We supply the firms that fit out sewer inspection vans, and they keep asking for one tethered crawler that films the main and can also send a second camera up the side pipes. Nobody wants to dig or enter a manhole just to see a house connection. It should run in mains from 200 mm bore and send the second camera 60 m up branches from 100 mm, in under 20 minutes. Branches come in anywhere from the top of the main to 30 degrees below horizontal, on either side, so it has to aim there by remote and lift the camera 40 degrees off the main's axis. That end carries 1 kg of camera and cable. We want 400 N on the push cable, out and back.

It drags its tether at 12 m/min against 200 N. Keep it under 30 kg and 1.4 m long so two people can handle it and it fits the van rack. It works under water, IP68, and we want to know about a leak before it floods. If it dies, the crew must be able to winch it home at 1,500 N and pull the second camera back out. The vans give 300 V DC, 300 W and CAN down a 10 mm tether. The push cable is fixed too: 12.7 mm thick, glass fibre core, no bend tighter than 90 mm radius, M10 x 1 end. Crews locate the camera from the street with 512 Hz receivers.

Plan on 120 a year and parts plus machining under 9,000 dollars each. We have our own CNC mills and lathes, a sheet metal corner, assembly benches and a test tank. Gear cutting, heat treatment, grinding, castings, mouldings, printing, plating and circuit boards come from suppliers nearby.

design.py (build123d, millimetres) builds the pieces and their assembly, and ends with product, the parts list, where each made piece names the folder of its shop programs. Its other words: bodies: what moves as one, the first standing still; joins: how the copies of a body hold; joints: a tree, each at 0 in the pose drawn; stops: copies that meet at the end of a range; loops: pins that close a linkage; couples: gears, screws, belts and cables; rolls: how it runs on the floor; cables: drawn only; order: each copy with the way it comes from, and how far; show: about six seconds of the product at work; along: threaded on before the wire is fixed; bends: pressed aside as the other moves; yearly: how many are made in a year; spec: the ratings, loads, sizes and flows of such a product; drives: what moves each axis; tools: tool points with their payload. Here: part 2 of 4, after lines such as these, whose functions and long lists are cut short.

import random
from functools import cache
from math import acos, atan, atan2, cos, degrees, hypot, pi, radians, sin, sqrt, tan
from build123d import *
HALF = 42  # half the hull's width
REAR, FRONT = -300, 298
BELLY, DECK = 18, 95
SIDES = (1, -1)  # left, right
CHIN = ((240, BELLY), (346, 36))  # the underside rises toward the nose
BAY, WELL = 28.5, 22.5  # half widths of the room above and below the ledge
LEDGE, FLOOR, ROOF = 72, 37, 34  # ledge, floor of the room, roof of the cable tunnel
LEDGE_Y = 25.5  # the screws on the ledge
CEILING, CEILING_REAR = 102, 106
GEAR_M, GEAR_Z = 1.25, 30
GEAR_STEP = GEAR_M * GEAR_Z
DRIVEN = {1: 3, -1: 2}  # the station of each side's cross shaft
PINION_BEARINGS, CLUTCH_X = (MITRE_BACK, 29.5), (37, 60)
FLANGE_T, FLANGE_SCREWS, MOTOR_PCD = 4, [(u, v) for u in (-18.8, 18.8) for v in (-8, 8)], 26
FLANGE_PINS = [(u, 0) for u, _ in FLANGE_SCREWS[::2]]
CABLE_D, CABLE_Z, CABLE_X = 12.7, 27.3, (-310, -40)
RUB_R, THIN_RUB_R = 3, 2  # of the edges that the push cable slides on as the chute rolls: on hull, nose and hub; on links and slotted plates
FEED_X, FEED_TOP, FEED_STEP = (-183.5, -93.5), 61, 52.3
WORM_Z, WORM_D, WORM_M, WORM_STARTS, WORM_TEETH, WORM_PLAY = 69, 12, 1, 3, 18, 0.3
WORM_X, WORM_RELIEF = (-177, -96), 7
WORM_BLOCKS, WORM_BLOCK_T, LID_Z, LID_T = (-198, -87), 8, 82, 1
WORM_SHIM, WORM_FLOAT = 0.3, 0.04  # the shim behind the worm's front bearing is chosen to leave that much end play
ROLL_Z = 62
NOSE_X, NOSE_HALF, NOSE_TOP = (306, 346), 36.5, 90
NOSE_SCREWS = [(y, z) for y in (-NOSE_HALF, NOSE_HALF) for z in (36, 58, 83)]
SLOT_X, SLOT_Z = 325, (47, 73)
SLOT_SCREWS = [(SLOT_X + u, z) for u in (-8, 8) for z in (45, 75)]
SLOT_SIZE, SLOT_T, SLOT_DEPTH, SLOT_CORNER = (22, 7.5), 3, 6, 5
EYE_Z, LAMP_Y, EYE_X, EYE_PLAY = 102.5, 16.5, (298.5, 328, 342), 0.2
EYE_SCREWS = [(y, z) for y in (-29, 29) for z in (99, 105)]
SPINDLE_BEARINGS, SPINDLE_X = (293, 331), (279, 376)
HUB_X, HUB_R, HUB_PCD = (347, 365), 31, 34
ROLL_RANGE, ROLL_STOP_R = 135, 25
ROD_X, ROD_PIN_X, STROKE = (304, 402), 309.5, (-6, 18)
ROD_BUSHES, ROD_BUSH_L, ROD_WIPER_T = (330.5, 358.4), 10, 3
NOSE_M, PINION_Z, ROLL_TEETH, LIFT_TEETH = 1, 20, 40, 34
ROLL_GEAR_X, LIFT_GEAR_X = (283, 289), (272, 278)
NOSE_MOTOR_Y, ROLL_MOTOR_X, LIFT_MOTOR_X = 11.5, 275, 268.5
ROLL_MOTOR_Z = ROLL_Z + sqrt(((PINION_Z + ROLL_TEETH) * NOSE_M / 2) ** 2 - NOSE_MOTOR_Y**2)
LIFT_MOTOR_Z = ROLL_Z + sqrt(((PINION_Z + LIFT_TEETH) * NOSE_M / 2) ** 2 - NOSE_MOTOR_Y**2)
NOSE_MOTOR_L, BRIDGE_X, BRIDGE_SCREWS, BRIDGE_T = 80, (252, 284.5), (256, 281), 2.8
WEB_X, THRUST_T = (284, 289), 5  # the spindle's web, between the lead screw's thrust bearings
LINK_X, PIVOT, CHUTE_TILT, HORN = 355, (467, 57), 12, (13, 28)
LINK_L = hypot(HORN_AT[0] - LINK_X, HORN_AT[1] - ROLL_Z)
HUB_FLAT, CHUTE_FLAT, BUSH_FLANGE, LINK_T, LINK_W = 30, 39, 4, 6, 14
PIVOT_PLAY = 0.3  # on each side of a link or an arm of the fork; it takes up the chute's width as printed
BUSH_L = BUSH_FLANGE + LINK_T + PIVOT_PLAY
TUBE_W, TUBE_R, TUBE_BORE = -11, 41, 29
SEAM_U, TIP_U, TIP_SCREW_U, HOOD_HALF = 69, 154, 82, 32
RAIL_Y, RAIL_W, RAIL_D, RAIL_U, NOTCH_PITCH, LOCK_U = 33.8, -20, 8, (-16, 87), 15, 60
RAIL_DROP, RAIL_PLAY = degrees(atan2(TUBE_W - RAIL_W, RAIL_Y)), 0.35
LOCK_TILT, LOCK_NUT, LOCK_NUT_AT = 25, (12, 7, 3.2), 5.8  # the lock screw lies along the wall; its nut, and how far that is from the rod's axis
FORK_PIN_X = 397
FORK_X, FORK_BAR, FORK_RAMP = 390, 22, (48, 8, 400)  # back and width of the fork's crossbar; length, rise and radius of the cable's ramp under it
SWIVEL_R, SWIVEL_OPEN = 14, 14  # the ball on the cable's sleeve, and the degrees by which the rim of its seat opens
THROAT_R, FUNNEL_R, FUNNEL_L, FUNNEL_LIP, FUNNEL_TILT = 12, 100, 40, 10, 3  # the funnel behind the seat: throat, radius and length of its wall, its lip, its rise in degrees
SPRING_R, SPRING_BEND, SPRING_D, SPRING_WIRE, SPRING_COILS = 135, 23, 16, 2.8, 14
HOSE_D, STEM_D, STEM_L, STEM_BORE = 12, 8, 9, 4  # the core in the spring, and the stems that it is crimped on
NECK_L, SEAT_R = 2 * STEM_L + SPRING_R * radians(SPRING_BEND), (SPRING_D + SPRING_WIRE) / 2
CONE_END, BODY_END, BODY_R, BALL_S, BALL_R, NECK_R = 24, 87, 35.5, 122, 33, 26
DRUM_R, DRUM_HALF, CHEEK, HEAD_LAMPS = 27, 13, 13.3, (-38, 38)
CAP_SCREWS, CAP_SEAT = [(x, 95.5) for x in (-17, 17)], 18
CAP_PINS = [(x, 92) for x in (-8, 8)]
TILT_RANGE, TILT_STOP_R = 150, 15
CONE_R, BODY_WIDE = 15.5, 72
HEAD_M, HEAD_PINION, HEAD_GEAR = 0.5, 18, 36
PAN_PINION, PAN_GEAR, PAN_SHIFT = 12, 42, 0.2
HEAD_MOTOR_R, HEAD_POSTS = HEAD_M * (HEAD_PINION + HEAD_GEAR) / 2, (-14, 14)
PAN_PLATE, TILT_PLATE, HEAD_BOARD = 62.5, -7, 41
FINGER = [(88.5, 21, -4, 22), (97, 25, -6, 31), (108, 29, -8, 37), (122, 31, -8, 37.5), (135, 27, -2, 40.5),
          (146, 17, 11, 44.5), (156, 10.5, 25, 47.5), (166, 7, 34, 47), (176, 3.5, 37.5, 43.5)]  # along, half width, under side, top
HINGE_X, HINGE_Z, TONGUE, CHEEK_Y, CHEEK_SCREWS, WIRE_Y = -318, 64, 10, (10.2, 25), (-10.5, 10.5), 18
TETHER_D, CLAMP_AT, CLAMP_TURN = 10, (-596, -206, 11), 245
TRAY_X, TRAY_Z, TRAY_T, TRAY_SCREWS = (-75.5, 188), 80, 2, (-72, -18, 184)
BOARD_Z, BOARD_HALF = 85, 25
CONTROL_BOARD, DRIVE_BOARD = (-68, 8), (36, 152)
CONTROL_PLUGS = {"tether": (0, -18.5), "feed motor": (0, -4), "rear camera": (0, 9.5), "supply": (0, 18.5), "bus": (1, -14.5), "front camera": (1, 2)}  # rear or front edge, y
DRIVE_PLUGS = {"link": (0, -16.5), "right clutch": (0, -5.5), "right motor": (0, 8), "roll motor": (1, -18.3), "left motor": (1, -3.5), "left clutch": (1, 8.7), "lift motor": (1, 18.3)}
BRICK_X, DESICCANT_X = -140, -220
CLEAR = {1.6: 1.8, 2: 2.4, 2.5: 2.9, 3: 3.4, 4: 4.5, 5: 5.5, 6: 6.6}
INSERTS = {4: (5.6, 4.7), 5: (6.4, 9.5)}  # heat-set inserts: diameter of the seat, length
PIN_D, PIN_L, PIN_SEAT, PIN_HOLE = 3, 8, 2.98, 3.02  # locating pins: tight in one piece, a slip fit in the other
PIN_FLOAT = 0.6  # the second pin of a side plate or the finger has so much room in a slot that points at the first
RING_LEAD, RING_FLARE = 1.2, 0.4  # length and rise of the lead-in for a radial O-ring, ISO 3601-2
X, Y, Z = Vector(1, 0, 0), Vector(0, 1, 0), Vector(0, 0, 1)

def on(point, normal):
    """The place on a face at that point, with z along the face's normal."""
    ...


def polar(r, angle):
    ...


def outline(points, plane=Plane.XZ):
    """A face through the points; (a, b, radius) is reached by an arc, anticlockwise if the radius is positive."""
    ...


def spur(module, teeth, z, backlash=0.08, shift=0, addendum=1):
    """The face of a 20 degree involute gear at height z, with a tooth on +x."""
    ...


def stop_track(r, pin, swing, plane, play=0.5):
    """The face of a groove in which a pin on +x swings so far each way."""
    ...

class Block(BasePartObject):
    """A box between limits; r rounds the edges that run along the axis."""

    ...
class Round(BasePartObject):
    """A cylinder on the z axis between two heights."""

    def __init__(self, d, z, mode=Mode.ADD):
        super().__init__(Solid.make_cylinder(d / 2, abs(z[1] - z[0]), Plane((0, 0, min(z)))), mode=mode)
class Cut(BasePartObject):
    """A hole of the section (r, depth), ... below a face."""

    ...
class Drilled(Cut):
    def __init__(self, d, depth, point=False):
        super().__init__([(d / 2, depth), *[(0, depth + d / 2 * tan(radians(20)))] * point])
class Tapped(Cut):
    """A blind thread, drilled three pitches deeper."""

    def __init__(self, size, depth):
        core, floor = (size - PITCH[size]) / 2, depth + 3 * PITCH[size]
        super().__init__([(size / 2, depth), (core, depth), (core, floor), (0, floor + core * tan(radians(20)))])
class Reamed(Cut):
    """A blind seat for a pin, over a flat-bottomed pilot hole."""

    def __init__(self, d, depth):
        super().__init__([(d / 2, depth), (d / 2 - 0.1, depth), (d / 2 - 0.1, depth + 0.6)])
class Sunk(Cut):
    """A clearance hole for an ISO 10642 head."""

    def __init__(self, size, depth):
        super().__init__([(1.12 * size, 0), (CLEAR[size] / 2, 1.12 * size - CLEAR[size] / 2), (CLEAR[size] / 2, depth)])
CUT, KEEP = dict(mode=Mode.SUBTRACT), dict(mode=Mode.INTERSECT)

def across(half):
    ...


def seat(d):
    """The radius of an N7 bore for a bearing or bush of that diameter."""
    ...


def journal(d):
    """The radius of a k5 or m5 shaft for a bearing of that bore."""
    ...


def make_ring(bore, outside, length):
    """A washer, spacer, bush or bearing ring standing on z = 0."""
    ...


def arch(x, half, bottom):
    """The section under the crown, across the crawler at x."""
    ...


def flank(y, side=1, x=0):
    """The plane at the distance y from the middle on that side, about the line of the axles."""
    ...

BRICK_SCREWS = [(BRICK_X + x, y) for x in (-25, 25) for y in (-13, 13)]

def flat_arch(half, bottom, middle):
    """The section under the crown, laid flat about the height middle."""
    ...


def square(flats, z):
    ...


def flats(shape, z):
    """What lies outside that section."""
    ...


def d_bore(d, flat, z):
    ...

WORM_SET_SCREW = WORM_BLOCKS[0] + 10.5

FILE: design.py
def make_worm():
    """z runs along the crawler; a thread's crest is on +x at its rear end. At 14 degrees of lead it doesn't lock, so a dead feed lets the cable be pulled out."""
    r, (rear, front), (start, end) = journal(12), WORM_BLOCKS, WORM_X
    pitch, tip, root = pi * WORM_M, WORM_D / 2 + WORM_M, WORM_D / 2 - 1.25 * WORM_M
    gap = lambda r: pitch / 4 + (r - WORM_D / 2) * tan(radians(20))
    with BuildPart() as threads:
        Round(2 * tip, WORM_X)
        section = outline([(root, -gap(root)), (tip + 0.3, -gap(tip + 0.3)), (tip + 0.3, gap(tip + 0.3)), (root, gap(root))])
        groove = Solid.sweep(section, Edge.make_helix(WORM_STARTS * pitch, WORM_STARTS * pitch, WORM_D / 2), is_frenet=True)
        for k in range(-WORM_STARTS, int((end - start) / pitch) + 2):
            add(groove.moved(Pos(0, 0, start + (k + 0.5) * pitch)), **CUT)
    with BuildPart() as worm:
        revolve(outline([(0, rear), (5.6, rear), (r, rear + 0.4), (r, rear + 5), (tip, rear + 5), (tip, start - WORM_RELIEF), (root - 0.1, start - WORM_RELIEF),
                         (root - 0.1, end + WORM_RELIEF), (tip, end + WORM_RELIEF), (tip, front), (r, front), (r, front + 4.6), (5.6, front + 5), (0, front + 5)]), Axis.Z)
        add(threads.part)
        with Locations(on((0, 0, rear), -Z)):
            Reamed(6.02, 14.5)
        with Locations(on((tip, 0, WORM_SET_SCREW), X)):
            Drilled(4, 5.5)  # M4
    return worm.part


def make_worm_block():
    """An end wall of the worm's grease case; z runs along the worm, y up."""
    ledge, top = LEDGE - WORM_Z, LID_Z - WORM_Z
    with BuildPart() as block:
        Block(across(WELL - 0.05), (FEED_STEP + 0.1 - WORM_Z, ledge), (0, WORM_BLOCK_T))
        Block(across(BAY - 0.2), (ledge, top), (0, WORM_BLOCK_T))
        for side in SIDES:  # reliefs for the ledge's edge
            Block((side * (WELL - 1.3), side * (WELL + 2)), (ledge - 2.4, ledge), (0, WORM_BLOCK_T), 1.1, **CUT)
        with Locations(on((0, 0, 0), -Z)):
            Cut([(10.9, 0), (seat(21), 0.4), (seat(21), 5 + WORM_SHIM), (9, 5 + WORM_SHIM), (9, WORM_BLOCK_T)])
        with Locations([(x, y, WORM_BLOCK_T) for x, y in FLANGE_SCREWS]):
            Drilled(3, WORM_BLOCK_T)  # M3
        with Locations([on((x, y, 0), -Z) for x, y in FLANGE_PINS]):
            Reamed(PIN_SEAT, PIN_L - FLANGE_T)
        with Locations([on((x, top, WORM_BLOCK_T / 2), Y) for x in across(LEDGE_Y)]):
            Drilled(CLEAR[3], top - ledge)
    return block.part


def make_feed_lid():
    """It shuts the worm and its wheels in their grease."""
    span = WORM_BLOCKS[1] - WORM_BLOCKS[0]
    with BuildPart() as lid:
        with BuildSketch():
            RectangleRounded(span + WORM_BLOCK_T, 2 * BAY - 0.2, 1)
            with GridLocations(span, 2 * LEDGE_Y, 2, 2):
                Circle(1.6, **CUT)
        extrude(amount=LID_T)
    return lid.part


# ---------------------------------------------------------------- nose

ROLL_PIN_DEPTH, LEAD_POCKET_X = 8.5, 313
SLOT_MID = sum(SLOT_Z) / 2


def make_nose_block():
    front = NOSE_X[1]
    with BuildPart() as nose:
        Block((FRONT, NOSE_X[0]), across(HALF), (BELLY, DECK))
        Block(NOSE_X, across(NOSE_HALF), (BELLY, NOSE_TOP))
        extrude(outline([CHIN[0], (front, BELLY), CHIN[1]]), HALF, both=True, **CUT)
        fillet(nose.edges().filter_by(Axis.Y).filter_by_position(Axis.Z, BELLY, ROLL_Z), RUB_R)
        with Locations(on((0, 0, ROLL_Z), X)):
            add(Solid.revolve(outline([(0, FRONT - 6), (21.47, FRONT - 6), (21.97, FRONT - 5.5), (21.97, FRONT), (0, FRONT)]), 360, Axis.Z))
        with Locations(on((front, 0, ROLL_Z), X)):  # seal 28 x 40 x 7 and two bearings 6805
            a, b = front - SPINDLE_BEARINGS[1], front - SPINDLE_BEARINGS[0] - 7
            Cut([(20.4, 0), (20, 0.4), (20, a - 7.5), (seat(37), a - 7.5), (seat(37), a), (16.5, a), (16.5, b), (seat(37), b), (seat(37), b + 8)])
        with Locations(on((FRONT, 0, ROLL_Z), X)):
            add(make_ring(46.4, 50.6, 1.15), **CUT)
        with Locations(on((front, ROLL_STOP_R, ROLL_Z), X)):
            Reamed(3.98, ROLL_PIN_DEPTH)
        with Locations([on((front, y, z), X) for y, z in NOSE_SCREWS]):
            Cut([(3.8, front - NOSE_X[0]), (CLEAR[4] / 2, front - NOSE_X[0]), (CLEAR[4] / 2, front - FRONT)])
        for side in SIDES:
            with Locations([on((x, side * NOSE_HALF, z), Y * side) for x, z in SLOT_SCREWS]):
                Tapped(3, 6)
            with BuildSketch(Plane((SLOT_X, side * NOSE_HALF, SLOT_MID), X, Y * side)):
                with Locations([(0, z - SLOT_MID) for z in SLOT_Z]):
                    SlotOverall(*SLOT_SIZE, rotation=90)
            extrude(amount=-SLOT_DEPTH, **CUT)
    return nose.part


def make_slotted_plate():
    with BuildPart() as plate:
        with BuildSketch():
            RectangleRounded(25, 54, SLOT_CORNER)
            with Locations([(0, z - SLOT_MID) for z in SLOT_Z]):
                SlotOverall(*SLOT_SIZE, rotation=90, **CUT)
        extrude(amount=SLOT_T)
        fillet(plate.faces().sort_by(Axis.Z)[-1].outer_wire().edges(), THIN_RUB_R)
        with Locations([(x - SLOT_X, z - SLOT_MID, SLOT_T) for x, z in SLOT_SCREWS]):
            Sunk(3, SLOT_T)
    return plate.part


def make_front_camera_housing():
    """It is screwed to the cover's end and comes off with the cover; it stands clear of the nose."""
    rear, ears, front = EYE_X
    step = NOSE_X[0] + EYE_PLAY
    with BuildPart() as housing:
        extrude(arch(rear, HALF, DECK + EYE_PLAY), step - rear, dir=X)
        extrude(arch(step, 34, NOSE_TOP + EYE_PLAY), ears - step, dir=X)
        extrude(arch(ears, 26, NOSE_TOP + EYE_PLAY), front - ears, dir=X)
        with Locations(on((front, 0, EYE_Z), X)):
            Cut([(8, 2.5), (7, 2.5), (7, front - step - 2)])
        with Locations([on((front, y, EYE_Z), X) for y in across(LAMP_Y)]):
            Cut([(6, 2.5), (5, 2.5), (5, front - step - 2)])
        Block((rear, LEAD_POCKET_X), across(LAMP_Y), (EYE_Z - 3, EYE_Z + 3), 2.99, Axis.X, **CUT)  # the lamps' leads
        with Locations([on((ears, y, z), X) for y, z in EYE_SCREWS]):
            Drilled(CLEAR[3], ears - rear)
    return housing.part


def make_camera_gasket():
    with BuildPart() as gasket:
        extrude(flat_arch(HALF, DECK + EYE_PLAY, EYE_Z), 0.6, dir=Z)
        with BuildSketch():
            SlotCenterToCenter(2 * LAMP_Y, 8)
            with Locations([(y, z - EYE_Z) for y, z in EYE_SCREWS]):
                Circle(CLEAR[3] / 2)
        extrude(amount=0.6, **CUT)
    return gasket.part


# ---------------------------------------------------------------- roll and lift: z runs along the roll axis, y up

SLIP_X = (SPINDLE_BEARINGS[0] - 8.5, SPINDLE_BEARINGS[0] - 0.5)  # the tolerance ring in the roll gear, which slips at 8 N m
ROD_RING_X = (ROD_BUSHES[1] + ROD_BUSH_L, SPINDLE_X[1] - ROD_WIPER_T)  # the groove of the rod's O-ring, which the wiper's steel case closes


def make_roll_spindle():
    rear, front = SPINDLE_X
    r, land, gear = journal(25), SPINDLE_BEARINGS[1] + 7, ROLL_GEAR_X[0]
    with BuildPart() as spindle:
        revolve(outline([(12, rear), (r, rear + 0.5), (r, gear - 1.3), (11.95, gear - 1.3), (11.95, gear), (r, gear), (r, land), (13.6, land), (14, land + 1), (14, HUB_X[1]),
                         (20.5, HUB_X[1]), (20.5, HUB_X[1] + 2.5), (13, front), (11.3, front), (11, front - 0.3), (11, ROD_RING_X[0]), (9, ROD_RING_X[0]), (9, ROD_BUSHES[0]), (8.2, ROD_BUSHES[0]),
                         (8.2, WEB_X[1]), (4, WEB_X[1]), (4, WEB_X[0]), (8.2, WEB_X[0]), (8.2, rear)]), Axis.Z)
        Block(across(15), across(2.03), (ROD_PIN_X + STROKE[0] - 2.03, ROD_PIN_X + STROKE[1] + 2.03), 2.02, Axis.X, **CUT)
        with Locations((0, 0, front)), PolarLocations(HUB_PCD / 2, 4, 45):
            Cut([(3, front - HUB_X[1] - 2.5), (CLEAR[3] / 2, front - HUB_X[1] - 2.5), (CLEAR[3] / 2, front - HUB_X[1])])
    return spindle.part


def make_rod_wiper():
    case = 22.09 / 2  # oversize for a press fit
    with BuildPart() as wiper:
        revolve(outline([(9, 0), (case, 0), (case, ROD_WIPER_T), (10.2, ROD_WIPER_T), (9.6, 1.6), (8.5, ROD_WIPER_T), (7.98, ROD_WIPER_T), (8.2, 1.2), (8.2, 0)]), Axis.Z)
    return wiper.part


ROLL_TRACK = 3  # depth of the stop pin's track


def make_roll_hub():
    rear, front = HUB_X
    with BuildPart() as hub:
        revolve(outline([(14.02, rear), (HUB_R - 0.5, rear), (HUB_R, rear + 0.5), (HUB_R, front - RUB_R), (HUB_R - RUB_R, front, RUB_R), (14.5, front), (14.02, front - 0.5)]), Axis.Z)
        for side in SIDES:
            Block((side * HUB_FLAT, side * 40), across(20), HUB_X, **CUT)
            with Locations(on((side * HUB_FLAT, 0, LINK_X), X * side)):
                Tapped(5, 11.2)
        with Locations((0, 0, front)), PolarLocations(HUB_PCD / 2, 4, 45):
            Tapped(3, 8.5)
        extrude(stop_track(ROLL_STOP_R, 4, ROLL_RANGE, Plane.XY.offset(rear)), ROLL_TRACK, dir=Z, **CUT)
    return hub.part


def make_roll_gear():
    rear, front = ROLL_GEAR_X
    with BuildPart() as gear:
        extrude(spur(NOSE_M, ROLL_TEETH, rear), front - rear, dir=Z)
        Round(34, (front, SLIP_X[1]))
        Round(25.06, (rear, SLIP_X[0]), **CUT)
        Round(26.98, SLIP_X, **CUT)
    return gear.part


GEAR_SEAT = WEB_X[0] - THRUST_T - 0.05  # the lead screw's shoulder leaves that much end play


def make_lift_gear():
    rear, front = LIFT_GEAR_X
    with BuildPart() as gear:
        extrude(spur(NOSE_M, LIFT_TEETH, rear), front - rear, dir=Z)
        Round(14, (front, GEAR_SEAT))
        extrude(square(6, rear), 10, dir=Z, **CUT)
    return gear.part


PINION_BORE = 6.02, 0.5  # diameter and flat


def make_nose_pinion():
    with BuildPart() as pinion:
        extrude(spur(NOSE_M, PINION_Z, 0), 6, dir=Z)
        Round(14, (6, 11))
        extrude(d_bore(*PINION_BORE, 0), 11, dir=Z, **CUT)
        with Locations(on((7, 0, 8.6), X)):
            Drilled(3, 5)  # M3
    return pinion.part


LEAD_THREAD = ROD_X[0] + STROKE[0] - 1, ROD_X[0] + STROKE[1] + 10


def make_lead_screw():
    rear, collar, (start, tip) = LIFT_GEAR_X[0] + 0.2, WEB_X[1] + THRUST_T, LEAD_THREAD
    with BuildPart() as screw:  # M6
        revolve(outline([(0, rear), (3.5, rear), (3.98, rear + 0.5), (3.98, collar), (6.5, collar), (6.5, start - 1.5), (2.3, start - 1.5), (2.3, start), (3, start), (3, tip - 0.7), (2.3, tip), (0, tip)]), Axis.Z)
        extrude(flats(square(5.94, rear), rear), GEAR_SEAT - rear, dir=Z, **CUT)
        with Locations(on((0, 0, rear), -Z)):
            Tapped(3, 6.5)
    return screw.part

def make_push_rod():
    rear, front = ROD_X
    with BuildPart() as rod:
        revolve(outline([(0, rear), (7, rear), (7.98, rear + 2), (7.98, front - 2), (7, front), (0, front)]), Axis.Z)
        with Locations(on((0, 0, rear), -Z)):
            Tapped(6, 36)
        with Locations([on((side * 8, 0, ROD_PIN_X), X * side) for side in SIDES]):
            Reamed(3.98, 4)
        with Locations(on((0, 8, FORK_PIN_X), Y)):
            Drilled(5, 16)
    return rod.part


NOSE_MOTORS = [(ROLL_MOTOR_X, -NOSE_MOTOR_Y, ROLL_MOTOR_Z), (LIFT_MOTOR_X, NOSE_MOTOR_Y, LIFT_MOTOR_Z)]
TROUGH_R, BRIDGE_FOOT, BRIDGE_WALL_X = 11.2, LEDGE + 4, 260


def make_motor_bridge():
    """It spans both ledges; two lugs in the well take the gears' side force, and each motor's plate is backed by a wall and a trough."""
    (rear, front), half, wall = BRIDGE_X, BAY - 0.2, NOSE_MOTOR_Y + TROUGH_R
    lift_face, roll_face = LIFT_MOTOR_X + BRIDGE_T, ROLL_MOTOR_X + BRIDGE_T
    with BuildPart() as bridge:
        Block((rear, roll_face), across(half), (LEDGE, BRIDGE_FOOT))
        Block((BRIDGE_WALL_X, roll_face), (-half, -0.5), (LEDGE, ROLL_MOTOR_Z + TROUGH_R + 0.3))
        Block((BRIDGE_WALL_X, roll_face), (-0.5, half), (LEDGE, LIFT_MOTOR_Z + TROUGH_R + 0.3))
        for side in SIDES:
            Block((roll_face, front), (side * wall, side * half), (LEDGE, BRIDGE_FOOT))
            Block((rear, lift_face), (side * 16, side * (WELL - 0.05)), (LEDGE - 6, LEDGE))
        Block((lift_face, front), (-0.5, wall), (LEDGE, CEILING), **CUT)  # room for the lift pinion and its gear
        with Locations(on((0, 0, ROLL_Z), X)):
            Round(NOSE_M * (LIFT_TEETH + 3.4), (lift_face, front), **CUT)
        Block((rear, LIFT_MOTOR_X), across(NOSE_MOTOR_Y), (LEDGE + 9, CEILING), **CUT)
        for x, y, z in NOSE_MOTORS:
            Block((rear, x), (y - TROUGH_R, y + TROUGH_R), (z - TROUGH_R, z + 3 * TROUGH_R), TROUGH_R - 0.01, Axis.X, **CUT)
            with Locations(Plane((x + BRIDGE_T, y, z), Y, X).location):
                Drilled(10.1, BRIDGE_T)
                with PolarLocations(8.5, 3, 90):
                    Sunk(2, BRIDGE_T)
        with Locations([(x, y, BRIDGE_FOOT) for x in BRIDGE_SCREWS for y in across(LEDGE_Y)]):
            Drilled(CLEAR[3], BRIDGE_FOOT - LEDGE)
    return bridge.part


# ---------------------------------------------------------------- chute

ARM_Y = (CHUTE_FLAT + BUSH_FLANGE, CHUTE_FLAT + BUSH_FLANGE + LINK_T)


def make_fork():
    inner, outer = ARM_Y
    eye, low, top = PIVOT[0] + 7.5, 47, 60
    bar, (length, rise, r) = FORK_X + FORK_BAR, FORK_RAMP
    plan = [(eye, outer), (FORK_X + 24, outer), (FORK_X, outer - 24, 24), (FORK_X, 24 - outer), (FORK_X + 24, -outer, 24), (eye, -outer),
            (eye, -inner), (bar + 18, -inner), (bar, 18 - inner, -18), (bar, inner - 18), (bar + 18, inner, -18), (eye, inner)]
    with BuildPart() as fork:
        extrude(outline(plan, Plane.XY.offset(low)), 30, dir=Z)
        extrude(outline([(FORK_X, low), (PIVOT[0] - 20, low), (PIVOT[0] + 1, PIVOT[1] - 7.4), (PIVOT[0] - 1.5, PIVOT[1] + 7.3, 7.5), (PIVOT[0] - 22, top), (FORK_X, top)]), outer, both=True, **KEEP)
        for side in SIDES:
            extrude(outline([(FORK_X, low), (FORK_X, low + rise), (FORK_X + length, low, r)], Plane.XZ.offset(-side * 12)), outer, dir=Y * side, **CUT)
        Block((FORK_X, FORK_X + 14), across(12), (top, ROLL_Z + 12))
        with Locations(on((0, 0, ROLL_Z), X)):
            Round(24, (SPINDLE_X[1] - STROKE[0] + 0.5, FORK_X))
            Round(16, (SPINDLE_X[1], bar), **CUT)
        with Locations((FORK_PIN_X, 0, ROLL_Z + 12)):
            Drilled(4.98, 30)
        with Locations(on((PIVOT[0], outer, PIVOT[1]), Y)):
            Drilled(8.05, 2 * outer)
    return fork.part


def make_link():
    jog, a, b, r = CHUTE_FLAT - HUB_FLAT, 42, 62, 13.4
    bend = lambda y: [(a, y), ((a + b) / 2, y + jog / 2, r), (b, y + jog, -r)]
    with BuildPart() as link:
        extrude(outline([(-LINK_W, 0), *bend(0), (LINK_L + LINK_W, jog), (LINK_L + LINK_W, jog + LINK_T),
                         (b, jog + LINK_T), ((a + b) / 2, LINK_T + jog / 2, r), (a, LINK_T, -r), (-LINK_W, LINK_T)], Plane.XY), LINK_W / 2, both=True)
        fillet([edge for face in link.faces() if face.normal_at().Y > 0.1 for edge in face.edges().filter_by(Plane.XY)], THIN_RUB_R)
        extrude(outline([(LINK_L, -LINK_W / 2), (LINK_L, LINK_W / 2, LINK_W / 2), (0, LINK_W / 2), (0, -LINK_W / 2, LINK_W / 2)]), 20, both=True, **KEEP)
        with Locations([on((x, jog + LINK_T, 0), Y) for x in (0, LINK_L)]):
            Drilled(8.05, jog + LINK_T)
    return link.part


def make_pivot_bush():
    shoulder = BUSH_FLANGE - PIVOT_PLAY
    with BuildPart() as bush:
        revolve(outline([(2.6, 0), (LINK_W / 2, 0), (LINK_W / 2, shoulder), (4, shoulder), (4, BUSH_L - 0.3), (3.7, BUSH_L), (2.6, BUSH_L)]), Axis.Z)
    return bush.part


TUBE = Axis((0, 0, TUBE_W), X)
LOCK_SEAT = Pos(LOCK_U, -RAIL_Y, RAIL_W) * Rot(LOCK_TILT, 0, 0)


def about_tube(points):
    return outline([(u, TUBE_W + r, *arc) for u, r, *arc in points])


def funnel():
    """The section of the chute's ball seat, throat, flared wall and lip, about the ball's centre."""
    (x, z), throat, flare = polar(SWIVEL_R, -SWIVEL_OPEN), -sqrt(SWIVEL_R**2 - THROAT_R**2), degrees(FUNNEL_L / FUNNEL_R)
    turned = lambda r, z, radius, start, end: (r + polar(radius, start)[0] - polar(radius, end)[0], z + polar(radius, start)[1] - polar(radius, end)[1], radius)
    mouth = turned(THROAT_R, throat, FUNNEL_R, 0, flare)
    lip = turned(*mouth[:2], FUNNEL_LIP, flare, 90)
    return [(0, 3), (x + (3 - z) * tan(radians(SWIVEL_OPEN)), 3), (x, z), (THROAT_R, throat, -SWIVEL_R), mouth, lip, (0, lip[1] - FUNNEL_L)]


def make_chute():
    with BuildPart() as chute:
        extrude(outline([(-33, TUBE_W), (19, TUBE_W), (19, 32), (0, 32), (-33, -1, 33)]), HOOD_HALF, both=True)
        fillet([edge for edge in chute.edges() if abs(edge.center().Y) > HOOD_HALF - 1 and edge.center().Z > TUBE_W + 1 and edge.center().X < 18], 8)
        revolve(about_tube([(SEAM_U, 0), (SEAM_U, TUBE_R), (-10, TUBE_R), (-40, 21, 32.5), (-40, 0)]), TUBE)
        for side in SIDES:
            extrude(outline([(-15, TUBE_W), (42, TUBE_W), (19, 33), (6.5, 33, 7.5), (-8, 14)], Plane.XZ.offset(-side * CHUTE_FLAT)), 11, dir=Y * -side)
            Block((-30, 12), (side * CHUTE_FLAT, side * 50), (-8, 20), **CUT)
        revolve(about_tube([(SEAM_U, 0), (SEAM_U, TUBE_BORE), (0, TUBE_BORE), (-8, TUBE_BORE - 8, 8), (-8, 0)]), TUBE, **CUT)
        ball, wall = CHUTE.inverse() * SLEEVE * lift(SWIVEL_S), TUBE_BORE + 1
        extrude(outline([(-wall, TUBE_W, TUBE_R), (wall, TUBE_W, wall)], Plane.YZ.offset(-8)), ball.position.X + 8, dir=X)  # the boss under the hood
        with Locations(ball * Rot(FUNNEL_TILT, 0, 0)):  # the seat into which the cable pulls the camera home, and the funnel that takes the cable from any side
            add(Solid.revolve(outline(funnel()), 360, Axis.Z), **CUT)
        extrude(outline([(17, 36), (37, -3), (50, TUBE_W, 14.5), (SEAM_U, TUBE_W), (SEAM_U, 36)]), 50, both=True, **CUT)
        for side in SIDES:
            with Locations([on((u, side * CHUTE_FLAT, w), Y * side) for u, w in ((0, 0), HORN)]):
                Cut([(INSERTS[5][0] / 2, INSERTS[5][1]), (CLEAR[5] / 2, INSERTS[5][1]), (CLEAR[5] / 2, 14)])
            with Locations(on((SEAM_U, side * RAIL_Y, RAIL_W), X)):
                Drilled(RAIL_D + RAIL_PLAY, SEAM_U - RAIL_U[0] + 0.5)
        with Locations(LOCK_SEAT):  # the nut slides in from the seam, and the solid wall below it takes the screw's thrust
            length, width, thickness = LOCK_NUT
            Block((-length / 2 - 0.1, SEAM_U - LOCK_U), across(width / 2 + 0.15), (-LOCK_NUT_AT - thickness, 0.3 - LOCK_NUT_AT), **CUT)
            Round(CLEAR[4], (-36, 0), **CUT)
    return chute.part


def make_lock_nut():
    length, width, thickness = LOCK_NUT
    with BuildPart() as nut:
        Block(across(length / 2), across(width / 2), (0, thickness), 0.8)
        Round(4, (0, thickness), **CUT)
    return nut.part


TIP_SCREWS = [Pos(TIP_SCREW_U, 0, TUBE_W) * Rot(-side * RAIL_DROP, 0, 0) * on((0, side * TUBE_R, 0), Y * side) for side in SIDES]


def make_scoop_tip():
    with BuildPart() as tip:
        revolve(about_tube([(SEAM_U, TUBE_BORE), (95, TUBE_BORE), (TIP_U - 7, 0, -61), (TIP_U, 0), (TIP_U - 46, TUBE_R, 46.4), (SEAM_U, TUBE_R)]), TUBE)
        Block((SEAM_U, TIP_U), across(50), (TUBE_W, 50), **CUT)
        with Locations(CHUTE.inverse() * PROBE):  # the nest for the camera's body
            add(Solid.make_cone(CONE_R + 0.05, BODY_R + 0.05, BODY_WIDE - CONE_END, Plane.XY.offset(CONE_END)), **CUT)
        for side in SIDES:
            with Locations(on((SEAM_U, side * RAIL_Y, RAIL_W), -X)):
                Drilled(RAIL_D + RAIL_PLAY, RAIL_U[1] - SEAM_U + 0.4)
            Block((RAIL_U[1] + 1.5, TIP_U), (side * (RAIL_Y + 1), side * 50), (RAIL_W - 3.2, RAIL_W + 3.2), 3.1, Axis.Y, **CUT)
        with Locations(TIP_SCREWS):
            Sunk(3, 3)
    return tip.part


NOTCH_W = 4.2
NOTCHES = [(u - NOTCH_W / 2, u + NOTCH_W / 2) for u in range(LOCK_U, -1, -NOTCH_PITCH)]


def make_extension_rod():
    rear, front = RAIL_U
    with BuildPart() as rod:
        revolve(outline([(0, rear), (RAIL_D / 2 - 0.7, rear), (RAIL_D / 2, rear + 0.7), (RAIL_D / 2, front), (0, front)]), Axis.Z)
        with Locations([(0, 0, u) for u, _ in NOTCHES]):
            add(make_ring(RAIL_D - 2, RAIL_D + 1, NOTCH_W), **CUT)
        with Locations(on((RAIL_D / 2, 0, TIP_SCREW_U), X)):
            Drilled(3, RAIL_D)  # M3
    return rod.part


# ---------------------------------------------------------------- lateral camera: z runs along it, y toward its finger

def neck_place(s):
    """The place on the neck's centre line, so far back from the camera: straight over each stem, and bent between them."""
    first, last = min(s, STEM_L), max(s - NECK_L + STEM_L, 0)
    return Pos(0, SPRING_R, -first) * Rot(degrees((s - first - last) / SPRING_R), 0, 0) * Pos(0, -SPRING_R, -last)


def make_neck_spring():
    """Its closed and ground ends press on the sleeve and the cone with 85 N; it armours the hose."""
    closed = SPRING_WIRE + 0.2
    pitch = (NECK_L - 2 * closed) / (SPRING_COILS - 2)
    along = lambda turns: closed * turns + (pitch - closed) * min(max(turns - 1, 0), SPRING_COILS - 2)
    path = Edge.make_spline([(neck_place(along(k / 12)) * Pos(*polar(SPRING_D / 2, -30 * k))).position for k in range(12 * SPRING_COILS + 1)])
    with BuildPart() as spring:
        with BuildSketch(Plane(origin=path @ 0, z_dir=path % 0)):
            Circle(SPRING_WIRE / 2)
        sweep(path=path, is_frenet=True)
        with Locations(Pos(), neck_place(NECK_L) * Rot(180, 0, 0)):
            Round(2 * SPRING_D, (0, SPRING_WIRE), **CUT)
    return spring.part


def make_neck_hose():
    """The neck's core takes push and pull; with the spring it bends by 6.5 N m a radian, so the head droops 7 degrees"""
    points = [neck_place(s).position for s in (0, STEM_L, NECK_L / 2, NECK_L - STEM_L, NECK_L)]
    with BuildPart() as hose:
        with BuildLine():
            Line(points[:2])
            ThreePointArc(points[1:4])
            Line(points[3:])
        with BuildSketch():
            Circle(HOSE_D / 2)
            Circle(STEM_D / 2, **CUT)
        sweep()
    return hose.part


def stem(way):
    """The section of a ribbed hose stem, from the spring's seat to its bore."""
    r = STEM_D / 2
    ribs = [point for z in (2.5, 5.5) for point in ((r, z), (r - 0.4, z), (r - 0.4, z + 1.5), (r, z + 1.5))]
    return [(a, way * z) for a, z in [(SEAT_R, 0), (r, 0), *ribs, (r, STEM_L - 0.7), (r - 0.7, STEM_L), (STEM_BORE / 2, STEM_L)]]


END_S, END_RING_S, END_LOCK_S = (-36, -20, -13), -23.5, -27.5  # the push cable's end: its back, shoulder and tip, its O-ring and its locking groove
CONTACT_S, END_LOCK_R, END_LOCK_W = (-11.5, -5), 5.75, 3.2
SLEEVE_R = CABLE_D / 2 + 0.05  # of the sleeve's bore
SWIVEL_S = -sqrt(SWIVEL_R**2 - SEAT_R**2)  # the centre of the ball on which the sleeve swivels in the chute
SLEEVE_RELIEF = [(SLEEVE_R + rise, END_LOCK_S + way * (END_LOCK_W / 2 + run))  # the O-ring passes the screw's hole without touching it
                 for way, run, rise in ((-1, RING_LEAD, 0), (-1, 0, RING_FLARE), (1, 0, RING_FLARE), (1, RING_LEAD, 0))]


def make_cable_sleeve():
    back, shoulder, tip = END_S
    with BuildPart() as sleeve:  # M10 x 1
        revolve(outline([(SLEEVE_R + RING_FLARE, back), (7, back), (SEAT_R, back + 6), (SEAT_R, 2 * SWIVEL_S), (SEAT_R, 0, SWIVEL_R), *stem(1)[1:], (STEM_BORE / 2, CONTACT_S[1]), (4.5, CONTACT_S[1]),
                         (4.5, tip + 1), (5, tip + 1), (5, shoulder), (SLEEVE_R, shoulder), *SLEEVE_RELIEF[::-1], (SLEEVE_R, back + RING_LEAD)]), Axis.Z)
        with Locations(on((SEAT_R, 0, END_LOCK_S), X)):
            Drilled(3, 5)  # M3, keeps the camera from unscrewing
    return sleeve.part


def make_cable_end():
    """It comes potted on the push cable, and is no thicker, so that it passes the feed and the chute."""
    (back, shoulder, tip), r = END_S, CABLE_D / 2
    groove = lambda floor, s, width: [(r, s - width / 2), (floor, s - width / 2), (floor, s + width / 2), (r, s + width / 2)]
    with BuildPart() as end:  # M10 x 1
        revolve(outline([(0, back), (r, back), *groove(END_LOCK_R, END_LOCK_S, END_LOCK_W), *groove(5.25, END_RING_S, 2), (r, shoulder), (5, shoulder), (5, tip), (0, tip)]), Axis.Z)
    return end.part


def make_contact_block():
    """One spring pin for each ring of the cable's end, drawn as the end presses them in by 1."""
    with BuildPart() as block:
        Round(8.94, CONTACT_S)
        with Locations([polar(0.75 * k, 120 * k) for k in range(6)]):
            Round(0.55, (END_S[2], CONTACT_S[0]))
    return block.part


BEACON_S = (12, 30)
CONE_GLAND, CONE_GLAND_R = (CONE_END + RING_LEAD, CONE_END + RING_LEAD + 2), 11.35  # the O-ring lies past the body's lead-in
CONE_THREAD = (CONE_GLAND[1], 33)


def make_tail_cone():
    start, end = CONE_THREAD
    with BuildPart() as cone:  # M22 x 1
        revolve(outline([*stem(-1)[::-1], (CONE_R, CONE_END), (CONE_GLAND_R - 0.1, CONE_END), (CONE_GLAND_R - 0.1, CONE_GLAND[0]), (10.2, CONE_GLAND[0]), (10.2, start), (11, start),
                         (11, end - 0.6), (10.4, end), (6.05, end), (6.05, BEACON_S[0]), (STEM_BORE / 2, BEACON_S[0])]), Axis.Z)
    return cone.part


CAP_S, CAP_NUT_S, CAP_NECK_R = 70, (81, 89.5), NECK_R + 0.2
CAP_LEAD_IN = [(28.46, 78), (28, 76.6)]  # for the cap's O-ring, from the thread's core to the bore


def make_camera_body():
    with BuildPart() as body:  # M22 x 1 and M58 x 1
        revolve(outline([(11, CONE_GLAND[1]), (CONE_GLAND_R, CONE_GLAND[1]), (CONE_GLAND_R, CONE_GLAND[0]), (CONE_GLAND_R + RING_FLARE, CONE_END), (CONE_R, CONE_END),
                         (BODY_R, BODY_WIDE), (BODY_R, BODY_END - 7), (BODY_R - 4.5, BODY_END, 8), (29, BODY_END), (29, 80), (28.46, 80), *CAP_LEAD_IN,
                         (28, CAP_S), (27, CAP_S), (27, 60), (18.3, 37.5), (12, CONE_THREAD[1]), (11, CONE_THREAD[1])]), Axis.Z)
        with PolarLocations(0, 4, 45):
            Block((BODY_R - 2, 40), across(20), (60, BODY_END), **CUT)
    return body.part


def make_body_cap():
    """It goes in straight and the nut turns round it, so the leads to its board aren't twisted."""
    r = seat(21)
    with BuildPart() as cap:
        revolve(outline([(r, CAP_S), (27.4, CAP_S), (27.96, CAP_S + 1), (27.96, 73), (26.85, 73), (26.85, 75), (27.96, 75), (27.96, CAP_NUT_S[0]), (CAP_NECK_R, CAP_NUT_S[0]), (CAP_NECK_R, BODY_END),
                         (11.4, BODY_END), (11, BODY_END - 0.5), (11, 82.5), (r, 82.5), (r, 77.5), (9, 77.5), (9, 76), (r, 76)]), Axis.Z)
        with Locations([on((0, y, CAP_S), -Z) for y in HEAD_POSTS]):
            Tapped(2, 7)
    return cap.part


def make_cap_nut():
    low, high = CAP_NUT_S
    with BuildPart() as nut:  # M58 x 1
        revolve(outline([(CAP_NECK_R + 0.15, low), (28.4, low), (29, low + 0.6), (29, high), (CAP_NECK_R + 0.15, high)]), Axis.Z)
        with PolarLocations(0, 4):  # for a hook spanner
            Block((NECK_R - 1, 30), across(2.5), (BODY_END + 0.5, high), **CUT)
    return nut.part


WIRE_S, WIRE_HOLE, POST_S, POST_SCREW_Y, POST_FLAT, PAN_WASHER_T = BODY_END + 4.5, 3.5, 104, 20, 3.5, 0.8


def make_pan_washer():
    """It takes a knock on the head off the stem, and keeps grit from the seal"""
    with BuildPart() as washer:
        Round(2 * NECK_R - 2, (0, PAN_WASHER_T))
        Round(14.5, (0, PAN_WASHER_T), **CUT)
    return washer.part


def make_yoke():
    neck, blend = BODY_END + PAN_WASHER_T + 0.1, BALL_S - sqrt(BALL_R**2 - NECK_R**2)
    with BuildPart() as yoke:
        revolve(outline([(3, 65), (5.5, 65), (journal(12), 65.5), (journal(12), 82.5), (6.6, 82.5), (7, 83.5), (7, neck), (NECK_R, neck), (NECK_R, blend), (0, BALL_S + BALL_R, BALL_R), (0, neck + 5.1), (3, neck + 4)]), Axis.Z)
        Block(across(40), (CHEEK, 40), (neck, 160), **CUT)
        Block(across(40), across(CHEEK), (POST_S, 160), **CUT)
        with Locations(on((0, CHEEK, BALL_S), Y)):
            Cut([(DRUM_R + 0.5, 2 * CHEEK), (5, 2 * CHEEK), (5, 2 * CHEEK + 7)])
        with Locations([on((x, CHEEK, s), Y) for x, s in CAP_SCREWS]):
            Tapped(4, 12)
        with Locations([on((x, CHEEK, s), Y) for x, s in CAP_PINS]):
            Reamed(PIN_SEAT, 4.5)
        with Locations(on((0, CHEEK, WIRE_S), Y)):
            Drilled(WIRE_HOLE, CHEEK)
    return yoke.part


CAP_PIN_HOLE, CAP_PIN_DEPTH = PIN_D + 0.1, 4


def make_finger_cap():
    def oval(s, half, low, top):
        return Face(Wire([Edge.make_spline([(half * sin(k * pi / 8), (top + low) / 2 - (top - low) / 2 * cos(k * pi / 8), s) for k in range(16)], periodic=True, parameters=list(range(17)))]))

    with BuildPart() as cap:
        loft([oval(*row) for row in FINGER])
        Block(across(40), (-20, CHEEK), (80, 160), **CUT)
        extrude(outline([(CHEEK, WIRE_S - 1.6), (17, WIRE_S - 1.6), (28, 104, 13), (28, BALL_S - 3), (23, BALL_S + 2, 5), (22, BALL_S + 2), (22, BALL_S - 2), (24.5, BALL_S - 5, -3),
                         (24.5, 104), (17, WIRE_S + 1.6, -10), (CHEEK, WIRE_S + 1.6)], Plane.YZ), 1.6, both=True, **CUT)  # the drum's wires
        with Locations(on((0, CHEEK, BALL_S), -Y)):
            Cut([(7.3, 4), (4.2, 4), (4.2, 9.7)])
        with Locations([on((x, 40, s), Y) for x, s in CAP_SCREWS]):
            Cut([(4.7, 40 - CAP_SEAT), (CLEAR[4] / 2, 40 - CAP_SEAT), (CLEAR[4] / 2, 40 - CHEEK)])
        with BuildSketch(Plane.XZ.offset(-CHEEK)):
            with Locations(CAP_PINS[0]):
                Circle(CAP_PIN_HOLE / 2)
            with Locations(CAP_PINS[1]):
                SlotCenterToCenter(PIN_FLOAT, CAP_PIN_HOLE)
        extrude(amount=-CAP_PIN_DEPTH, **CUT)
        extrude(stop_track(TILT_STOP_R, PIN_D, TILT_RANGE, Plane((0, CHEEK, BALL_S), Z, Y), 0.6), 2.4, dir=Y, **CUT)
        with Locations([on((side * 32, 25, 108), X * side) for side in SIDES]):
            Drilled(5, 12)
        with Locations([on((side * 32, POST_SCREW_Y, BALL_S), X * side) for side in SIDES]):
            Cut([(INSERTS[4][0] / 2, 24), (CLEAR[4] / 2, 24), (CLEAR[4] / 2, 30)])
    return cap.part


DRUM_FLOOR, WINDOW_R, LID_PILOT, DRUM_ROOM = DRUM_HALF - 2.5, DRUM_R - 2.7, 48, (21.5, 10.5)
TILT_PIN_DEPTH, DRUM_BORE_R = 3.7, 4.03
DRUM_LEAD_IN = [(DRUM_BORE_R + RING_FLARE, -DRUM_FLOOR), (DRUM_BORE_R, -DRUM_FLOOR - RING_LEAD)]  # for the post's O-ring


def drum_room(r, front, z):
    reach = sqrt(r**2 - front**2)
    room = outline([(front, reach), (-r, 0, r), (front, -reach, r)], Plane.XY.offset(z))
    return room.fillet_2d(3.2, room.vertices().group_by(Axis.X)[-1])


def make_drum():
    """z is the tilt axis, x the line of sight."""
    with BuildPart() as drum:
        revolve(outline([(DRUM_BORE_R, -DRUM_HALF - 4), (7, -DRUM_HALF - 4), (7, -DRUM_HALF), (DRUM_R - 0.5, -DRUM_HALF), (DRUM_R, 0.5 - DRUM_HALF), (DRUM_R, DRUM_FLOOR),
                         (DRUM_BORE_R + RING_FLARE, DRUM_FLOOR), *DRUM_LEAD_IN]), Axis.Z)
        extrude(drum_room(*DRUM_ROOM, TILT_PLATE), 20, dir=Z, **CUT)
        Round(LID_PILOT, (DRUM_FLOOR - 1.2, DRUM_FLOOR), **CUT)
        Round(20.6, (-DRUM_FLOOR, TILT_PLATE), **CUT)
        with Locations((-HEAD_MOTOR_R, 0)):
            Round(12, (-DRUM_FLOOR, TILT_PLATE), **CUT)
        with Locations([(0, y, TILT_PLATE) for y in HEAD_POSTS]):
            Tapped(2, 3.3)
        with Locations(on((TILT_STOP_R, 0, -DRUM_HALF), -Z)):
            Reamed(PIN_SEAT, TILT_PIN_DEPTH)
        with Locations(on((DRUM_R, 0, 0), X)):
            Cut([(7, DRUM_R - WINDOW_R), (6, DRUM_R - WINDOW_R), (6, 17)])
        with Locations([Rot(0, 0, a) * on((DRUM_R, 0, 0), X) for a in HEAD_LAMPS]):
            Cut([(6, DRUM_R - WINDOW_R), (5, DRUM_R - WINDOW_R), (5, 12)])
    return drum.part


def make_drum_lid():
    with BuildPart() as lid:
        revolve(outline([(0, DRUM_FLOOR - 1.1), (LID_PILOT / 2 - 0.04, DRUM_FLOOR - 1.1), (LID_PILOT / 2 - 0.04, DRUM_FLOOR), (DRUM_R, DRUM_FLOOR), (DRUM_R, DRUM_HALF - 0.5), (DRUM_R - 0.5, DRUM_HALF), (6, DRUM_HALF), (6, CHEEK - 0.1), (3.98, CHEEK - 0.1),
                         (3.98, DRUM_HALF + 5.7), (3.5, DRUM_HALF + 6.2), (0, DRUM_HALF + 6.2)]), Axis.Z)
    return lid.part


def make_gear_post():
    with BuildPart() as post:
        extrude(spur(HEAD_M, HEAD_GEAR, -10, 0.05), 2.5, dir=Z)
        revolve(outline([(0, -23), (3.6, -23), (4, -22.6), (4, -15), (3.25, -15), (3.25, -13.6), (4, -13.6), (4, -DRUM_FLOOR + 0.1), (6, -DRUM_FLOOR + 0.1), (6, -10), (0, -10)]), Axis.Z)
        Round(WIRE_HOLE, (-23, 0), **CUT)
        for side in SIDES:  # flats for the post's screws
            Block(across(4), (side * POST_FLAT, side * 5), (-23, 2.5 - POST_SCREW_Y), **CUT)
    return post.part


def make_pan_gear():
    with BuildPart() as gear:
        extrude(spur(HEAD_M, PAN_GEAR, 66, 0.05, -PAN_SHIFT), 3, dir=Z)
        Round(14.6, (69, 71))
        Round(11.97, (66, 71), **CUT)
    return gear.part


def make_head_pinion(teeth=HEAD_PINION, shift=0):
    with BuildPart() as pinion:
        extrude(spur(HEAD_M, teeth, 0, 0.05, shift), 2.5, dir=Z)
        Round(3.03, (0, 2.5), **CUT)
    return pinion.part


def make_pan_pinion():
    return make_head_pinion(PAN_PINION, PAN_SHIFT)


HEAD_MOTOR_SCREWS = [(-HEAD_MOTOR_R, y) for y in (-5, 5)]


def make_head_motor_plate():
    with BuildPart() as plate:
        extrude(drum_room(21.2, 10.2, 0), 1.5, dir=Z)
        Round(8.1, (0, 1.5), **CUT)
        with Locations([(0, y, 1.5) for y in HEAD_POSTS]):
            Drilled(CLEAR[2], 1.5)
        with Locations((-HEAD_MOTOR_R, 0, 1.5)):
            Drilled(4.1, 1.5)
        with Locations([(x, y, 1.5) for x, y in HEAD_MOTOR_SCREWS]):
            Sunk(1.6, 1.5)
    return plate.part


def make_head_motor():
    with BuildPart() as motor:
        Round(15, (-14.3, 0))
        Round(4, (0, 1))
        Round(3.06, (-8, 1), **CUT)
        with Locations([(0, y) for _, y in HEAD_MOTOR_SCREWS]):
            Drilled(1.6, 3.5)
    return motor.part


def make_slip_ring_stator():
    with BuildPart() as stator:
        Round(10, (PAN_PLATE - 15, PAN_PLATE))
        Round(8, (PAN_PLATE, PAN_PLATE + 1.5))
        Round(6.02, (PAN_PLATE - 8, PAN_PLATE + 2), **CUT)
    return stator.part


def make_wiper():
    """Drawn as the drum bends it. Its lip is narrower than the window's seat, where it stands up and would reach 0.7 past the glass."""
    with BuildPart() as blade:
        extrude(outline([(0, 0), (6, 0), (6, 1), (1, 1), (2.4, 3.1), (1.7, 3.5), (0, 1)]), 5, both=True)
    return blade.part


def make_moisture_sensor():
    """A humidity sensor on its own small board; its leads leave toward +x."""
    with BuildPart() as sensor:
        Block(across(2), across(2), (0, 1.5))
    return sensor.part


def make_camera_board():
    with BuildPart() as board:
        Round(35.6, (0, 1.6))
        with Locations([(0, y, 1.6) for y in HEAD_POSTS]):
            Drilled(2.2, 1.6)
    return board.part


# ---------------------------------------------------------------- tether: z runs back from the hinge, y up

HEEL = HINGE_X - REAR  # negative: toward the hull
NUT_Z, COLLAR_Z, SHELL_Z = (19.3, 49), (85, 106), (106, 135)


def make_hinge_cheek():
    """z runs outward along the hinge, x toward the hull."""
    inner, outer = CHEEK_Y
    with BuildPart() as cheek:
        extrude(outline([(-HEEL, -16), (-HEEL, 16), (0, 16), (0, -16, 16)], Plane.XY.offset(inner)), outer - inner, dir=Z)
        with Locations(on((0, 0, inner), -Z)):
            Cut([(6.5, 0), (6, 0.5), (6, 6.5), (4, 6.5), (4, 12)])
        with Locations(on((-HEEL, 0, WIRE_Y), X)):
            Drilled(6, -HEEL)
        with Locations(on((-HEEL, 0, WIRE_Y), -X)):
            add(make_ring(7.4, 11.6, 1.15), **CUT)
        with Locations([on((-16, y, WIRE_Y), -X) for y in CHEEK_SCREWS]):
            Cut([(3, 15), (CLEAR[3] / 2, 15), (CLEAR[3] / 2, 16 - HEEL)])
    return cheek.part

def make_swivel():
    with BuildPart() as swivel:  # M28 x 1.5
        extrude(outline([(HEEL, 16.5), (HEEL, HEEL), (0, HEEL), (-HEEL, 0, -HEEL), (-HEEL, 16.5)], Plane.YZ), TONGUE, both=True)
        revolve(outline([(0, 16.5), (17.5, 16.5), (17.5, 19), (12.9, 19), (12.9, 22), (14, 22), (14, 32), (13, 33), (0, 33)]), Axis.Z)
        with Locations((0, 0, 16)):
            add(make_ring(35, 50, 1), **CUT)
        with Locations((0, 0, 33)):
            Cut([(9.5, 0), (9, 0.8), (9, 12), (6, 12), (6, 20), (4, 20), (4, 30)])
        with Locations(on((TONGUE, 0, 0), X)):
            Drilled(12, 2 * TONGUE)
        with Locations([on((side * TONGUE, 0, 0), X * side) for side in SIDES]):
            Drilled(14.3, 2)  # an O-ring seals each end of the pin's seat
    return swivel.part


def make_hinge_pin():
    half = [(6.015, TONGUE), (5.98, TONGUE), (5.98, 12.3), (4.85, 12.3), (4.85, 14.3), (5.98, 14.3), (5.98, 16), (5.5, 16.5), (3, 16.5)]
    with BuildPart() as pin:
        revolve(outline([*half, *[(r, -z) for r, z in half[::-1]]]), Axis.Z)
        with Locations(on((7, 0, 0), X)):
            Cut([(4, 5), (0, 7.4)])
    return pin.part


def make_coupling_nut():
    front, rear = NUT_Z
    with BuildPart() as nut:  # M28 x 1.5
        revolve(outline([(14, front), (16.7, front), (17.5, front + 0.8), (17.5, rear - 3), (14.5, rear), (9.15, rear), (9.15, 37), (13.19, 37), (13.19, 33.5), (14, 33.5)]), Axis.Z)
        with PolarLocations(20, 10):
            Round(8.4, NUT_Z, **CUT)
    return nut.part


def make_plug_body():
    with BuildPart() as plug:  # M16 x 1
        revolve(outline([(6, 21.2), (8.3, 21.2), (8.97, 22.2), (8.97, 25), (7.85, 25), (7.85, 27), (8.97, 27), (8.97, 33), (12, 33), (12, 37), (9, 37), (9, 60), (8, 60), (8, 62), (9, 62),
                         (9, COLLAR_Z[0]), (8, COLLAR_Z[0]), (8, COLLAR_Z[1]), (7.2, COLLAR_Z[1]), (7.2, COLLAR_Z[1] + 2), (8, COLLAR_Z[1] + 2), (8, COLLAR_Z[1] + 9.4), (7.4, COLLAR_Z[1] + 10),
                         (5.25, COLLAR_Z[1] + 10), (5.25, 29.2), (6, 29.2)]), Axis.Z)
    return plug.part


LANYARD_R, STOP_SEAT, COLLAR_SCREW = 14, COLLAR_Z[0] + 8, (16, COLLAR_Z[0] + 4.5)


def make_lanyard_collar():
    """Both legs of the lanyard pass through it, and end in swaged stops that pull on its solid rim."""
    front, rear = COLLAR_Z
    with BuildPart() as collar:
        revolve(outline([(8.05, front), (13, front), (20, front + 9), (20, front + 12), (16.5, front + 12), (16.5, front + 15.5), (18, front + 15.5), (18, rear - 2.5), (14, rear), (8.05, rear)]), Axis.Z)
        with Locations([on((0, y, front), -Z) for y in across(LANYARD_R)]):
            Cut([(3.1, STOP_SEAT - front), (1.65, STOP_SEAT - front), (1.65, rear - front)])
        with Locations(on((20, 0, COLLAR_SCREW[1]), X)):
            Drilled(3, 13)  # M3
    return collar.part


def make_back_shell():
    front, rear = SHELL_Z
    with BuildPart() as shell:  # M16 x 1
        revolve(outline([(8, front), (11, front), (11.5, front + 0.5), (11.5, front + 14), (10.5, front + 14), (10.5, front + 16), (11.5, front + 16), (11.5, rear), (8, rear), (8, rear + 8),
                         (6.5, rear + 8), (5.25, rear + 5), (5.25, front + 13), (7.46, front + 13), (7.46, front + 10.5), (8, front + 10.5)]), Axis.Z)
    return shell.part


BOOT = [(0, 0, 0, 11), (9, 0, 0, 10.7), (24, 2.5, 13, 9.8), (39, 7, 20, 8.8), (53, 13, 25, 8)]  # along, drop, lean, radius


def boot_place(along, drop, lean):
    return Pos(0, -drop, SHELL_Z[1] + along) * Rot(lean, 0, 0)


def make_boot():
    ring = lambda row, r: Face(Wire.make_circle(r)).moved(boot_place(*row[:3]))
    with BuildPart() as boot:
        loft([ring(row, row[3]) for row in BOOT])
        loft([ring(row, TETHER_D / 2 + 0.2) for row in BOOT], **CUT)
        Round(15.5, (SHELL_Z[1], SHELL_Z[1] + 8), **CUT)
        for row in BOOT[1:-1]:
            with Locations(boot_place(*row[:3]) * Pos(0, 0, 2)):
                Torus(row[3] + 0.1, 0.7, **CUT)
    return boot.part


COLLET_Z, COLLET_R, CLAMP_THREAD, NUT_TRAVEL = (2, 17), (7.4, 5.9), (-6, 2), 3
CLAMP_Z, CLAMP_R, SPANNER_HOLES = (-18, 21), 11, (-13, 9)
CLAMP_NUT_THREAD = (CLAMP_THREAD[0] - 2 + NUT_TRAVEL, CLAMP_THREAD[1] + NUT_TRAVEL + 1)


def make_tether_clamp():
    (start, end), back = CLAMP_THREAD, CLAMP_Z[0]
    with BuildPart() as clamp:  # M18 x 1
        revolve(outline([(5.1, back), (CLAMP_R - 1, back), (CLAMP_R, back + 1), (CLAMP_R, start - 2), (8.2, start - 2), (8.2, start), (9, start), (9, end - 0.6), (8.4, end), (5.1, end)]), Axis.Z)
        with Locations([on((x, 0, back), -Z) for x in across(8)]):
            Drilled(3.2, 8, point=True)  # the lanyard's ends are silver soldered in
        with Locations([on((0, side * CLAMP_R, SPANNER_HOLES[0]), Y * side) for side in SIDES]):
            Drilled(2.5, 2, point=True)
    return clamp.part


def make_clamp_nut():
    """Drawn as its cone first meets the collet. Its travel closes that by 0.6 on the tether, whose pull draws it on into the open cone."""
    (mouth, floor), tip = CLAMP_NUT_THREAD, CLAMP_Z[1]
    cone = lambda z: (COLLET_R[0] + (COLLET_R[1] - COLLET_R[0]) * (z - COLLET_Z[0]) / (COLLET_Z[1] - COLLET_Z[0]), z)
    with BuildPart() as nut:  # M18 x 1
        revolve(outline([(9, mouth), (CLAMP_R, mouth), (CLAMP_R, 11), (7, tip), (cone(tip - 1)[0], tip), cone(tip - 1), cone(floor + 1.5), (8.46, floor + 1.5), (8.46, floor), (9, floor)]), Axis.Z)
        with Locations([on((0, side * CLAMP_R, SPANNER_HOLES[1]), Y * side) for side in SIDES]):
            Drilled(2.5, 1.6, point=True)
    return nut.part


def make_clamp_collet():
    with BuildPart() as collet:
        revolve(outline([*zip(COLLET_R, COLLET_Z), *[(TETHER_D / 2, z) for z in COLLET_Z[::-1]]]), Axis.Z)
        Block(across(1.75), (0, 8), COLLET_Z, **CUT)
    return collet.part


# ---------------------------------------------------------------- electrics

def board_screws(span):
    return [(x, y) for x in (span[0] + 20, span[1] - 20) for y in across(BOARD_HALF - 4)]


PEGS = {"supply": (0,), "link": (0,), "feed motor": across(2.35), "right motor": across(2.35), "left motor": across(2.35)}  # of the Micro-Fit sockets
BOARD_SCREWS = board_screws(CONTROL_BOARD) + board_screws(DRIVE_BOARD)
CLUTCH_LEADS = [(GEAR_STEP * DRIVEN[side] + side * (CLUTCH_X[1] - 5), side * 7) for side in SIDES]
TRAY_WINDOWS = (CONTROL_BOARD[1] - 8, DRIVE_BOARD[0] - 2), (DRIVE_BOARD[1] + 2, TRAY_X[1] + 5)


def make_tray():
    with BuildPart() as tray:
        with BuildSketch():
            with Locations((sum(TRAY_X) / 2, 0)):
                RectangleRounded(TRAY_X[1] - TRAY_X[0], 2 * BAY - 0.2, 1)
            with Locations([(x, y) for x in TRAY_SCREWS for y in across(LEDGE_Y)]):
                Circle(1.6, **CUT)
            with Locations(BOARD_SCREWS):
                Circle(2.1, **CUT)  # clinch standoffs M2.5
            for rear, front in TRAY_WINDOWS:
                with Locations(((rear + front) / 2, 0)):
                    RectangleRounded(front - rear, 42, 3, **CUT)
        extrude(amount=TRAY_T)
    return tray.part


def bare_board(span, plugs):
    middle = sum(span) / 2
    with BuildPart() as board:
        with BuildSketch():
            Rectangle(span[1] - span[0], 2 * BOARD_HALF)
            with Locations([(x - middle, y) for x, y in board_screws(span)]):
                Circle(1.35, **CUT)
            with Locations([(span[edge] - middle + (-5 if edge else 5), y + aside) for name, (edge, y) in plugs.items() for aside in PEGS.get(name, ())]):
                Circle(1.5, **CUT)
        extrude(amount=1.6)
    return board.part


def make_control_board():
    return bare_board(CONTROL_BOARD, CONTROL_PLUGS)


def make_drive_board():
    return bare_board(DRIVE_BOARD, DRIVE_PLUGS)


def make_converter():
    """A quarter brick; its base plate lies on z = 0."""
    with BuildPart() as brick:
        Block(across(29), across(18), (0, 12.7), 2)
        with Locations([(x - BRICK_X, y, 12.7) for x, y in BRICK_SCREWS]):
            Cut([(3, 4.7), (CLEAR[3] / 2, 4.7), (CLEAR[3] / 2, 12.7)])
    return brick.part


def make_fuse_holder():
    """Its origin is the hole in its foot."""
    with BuildPart() as holder:
        Block((4, 32), (-6.2, 2.8), (0, 13), 1.5)
        Block((-3.5, 6), across(2.8), (0, 2))
        Round(3.2, (0, 2), **CUT)
    return holder.part


def make_earth_lug():
    with BuildPart() as lug:
        Round(5.5, (0, 0.7))
        Block((-11, 0), across(1.5), (0, 0.7))
        Block((-11, -5), across(1.5), (0, 3), 1.2, Axis.X)
        Round(3.2, (0, 1), **CUT)
    return lug.part


def make_desiccant():
    with BuildPart() as sachet:
        Block(across(20), across(12), (0, 10), 3)
    return sachet.part


# ---------------------------------------------------------------- places

def along_x(x=0, y=0, z=ROLL_Z):
    return Plane((x, y, z), Y, X).location


def meshing(teeth, other_teeth, toward, other_turn=0):
    """The turn of a gear that lies in the direction toward from the other one."""
    return toward + 180 + 180 / teeth - (other_turn - toward) * other_teeth / teeth


def worm_wheel_turn(x, y):
    pitch = pi * WORM_M
    groove = (WORM_X[0] - x - (pitch / 2 if y > 0 else 0) + pitch / 2) % pitch - pitch / 2
    return 270 + degrees(groove / (WORM_M * WORM_TEETH / 2)) if y > 0 else 90 - degrees(groove / (WORM_M * WORM_TEETH / 2))


def station(side, k):
    return flank(0, side, GEAR_STEP * k).location * Rot(0, 0, 180 / GEAR_Z * (k % 2))


def lift(z):
    return Pos(0, 0, z)


FLIP = Rot(180, 0, 0)
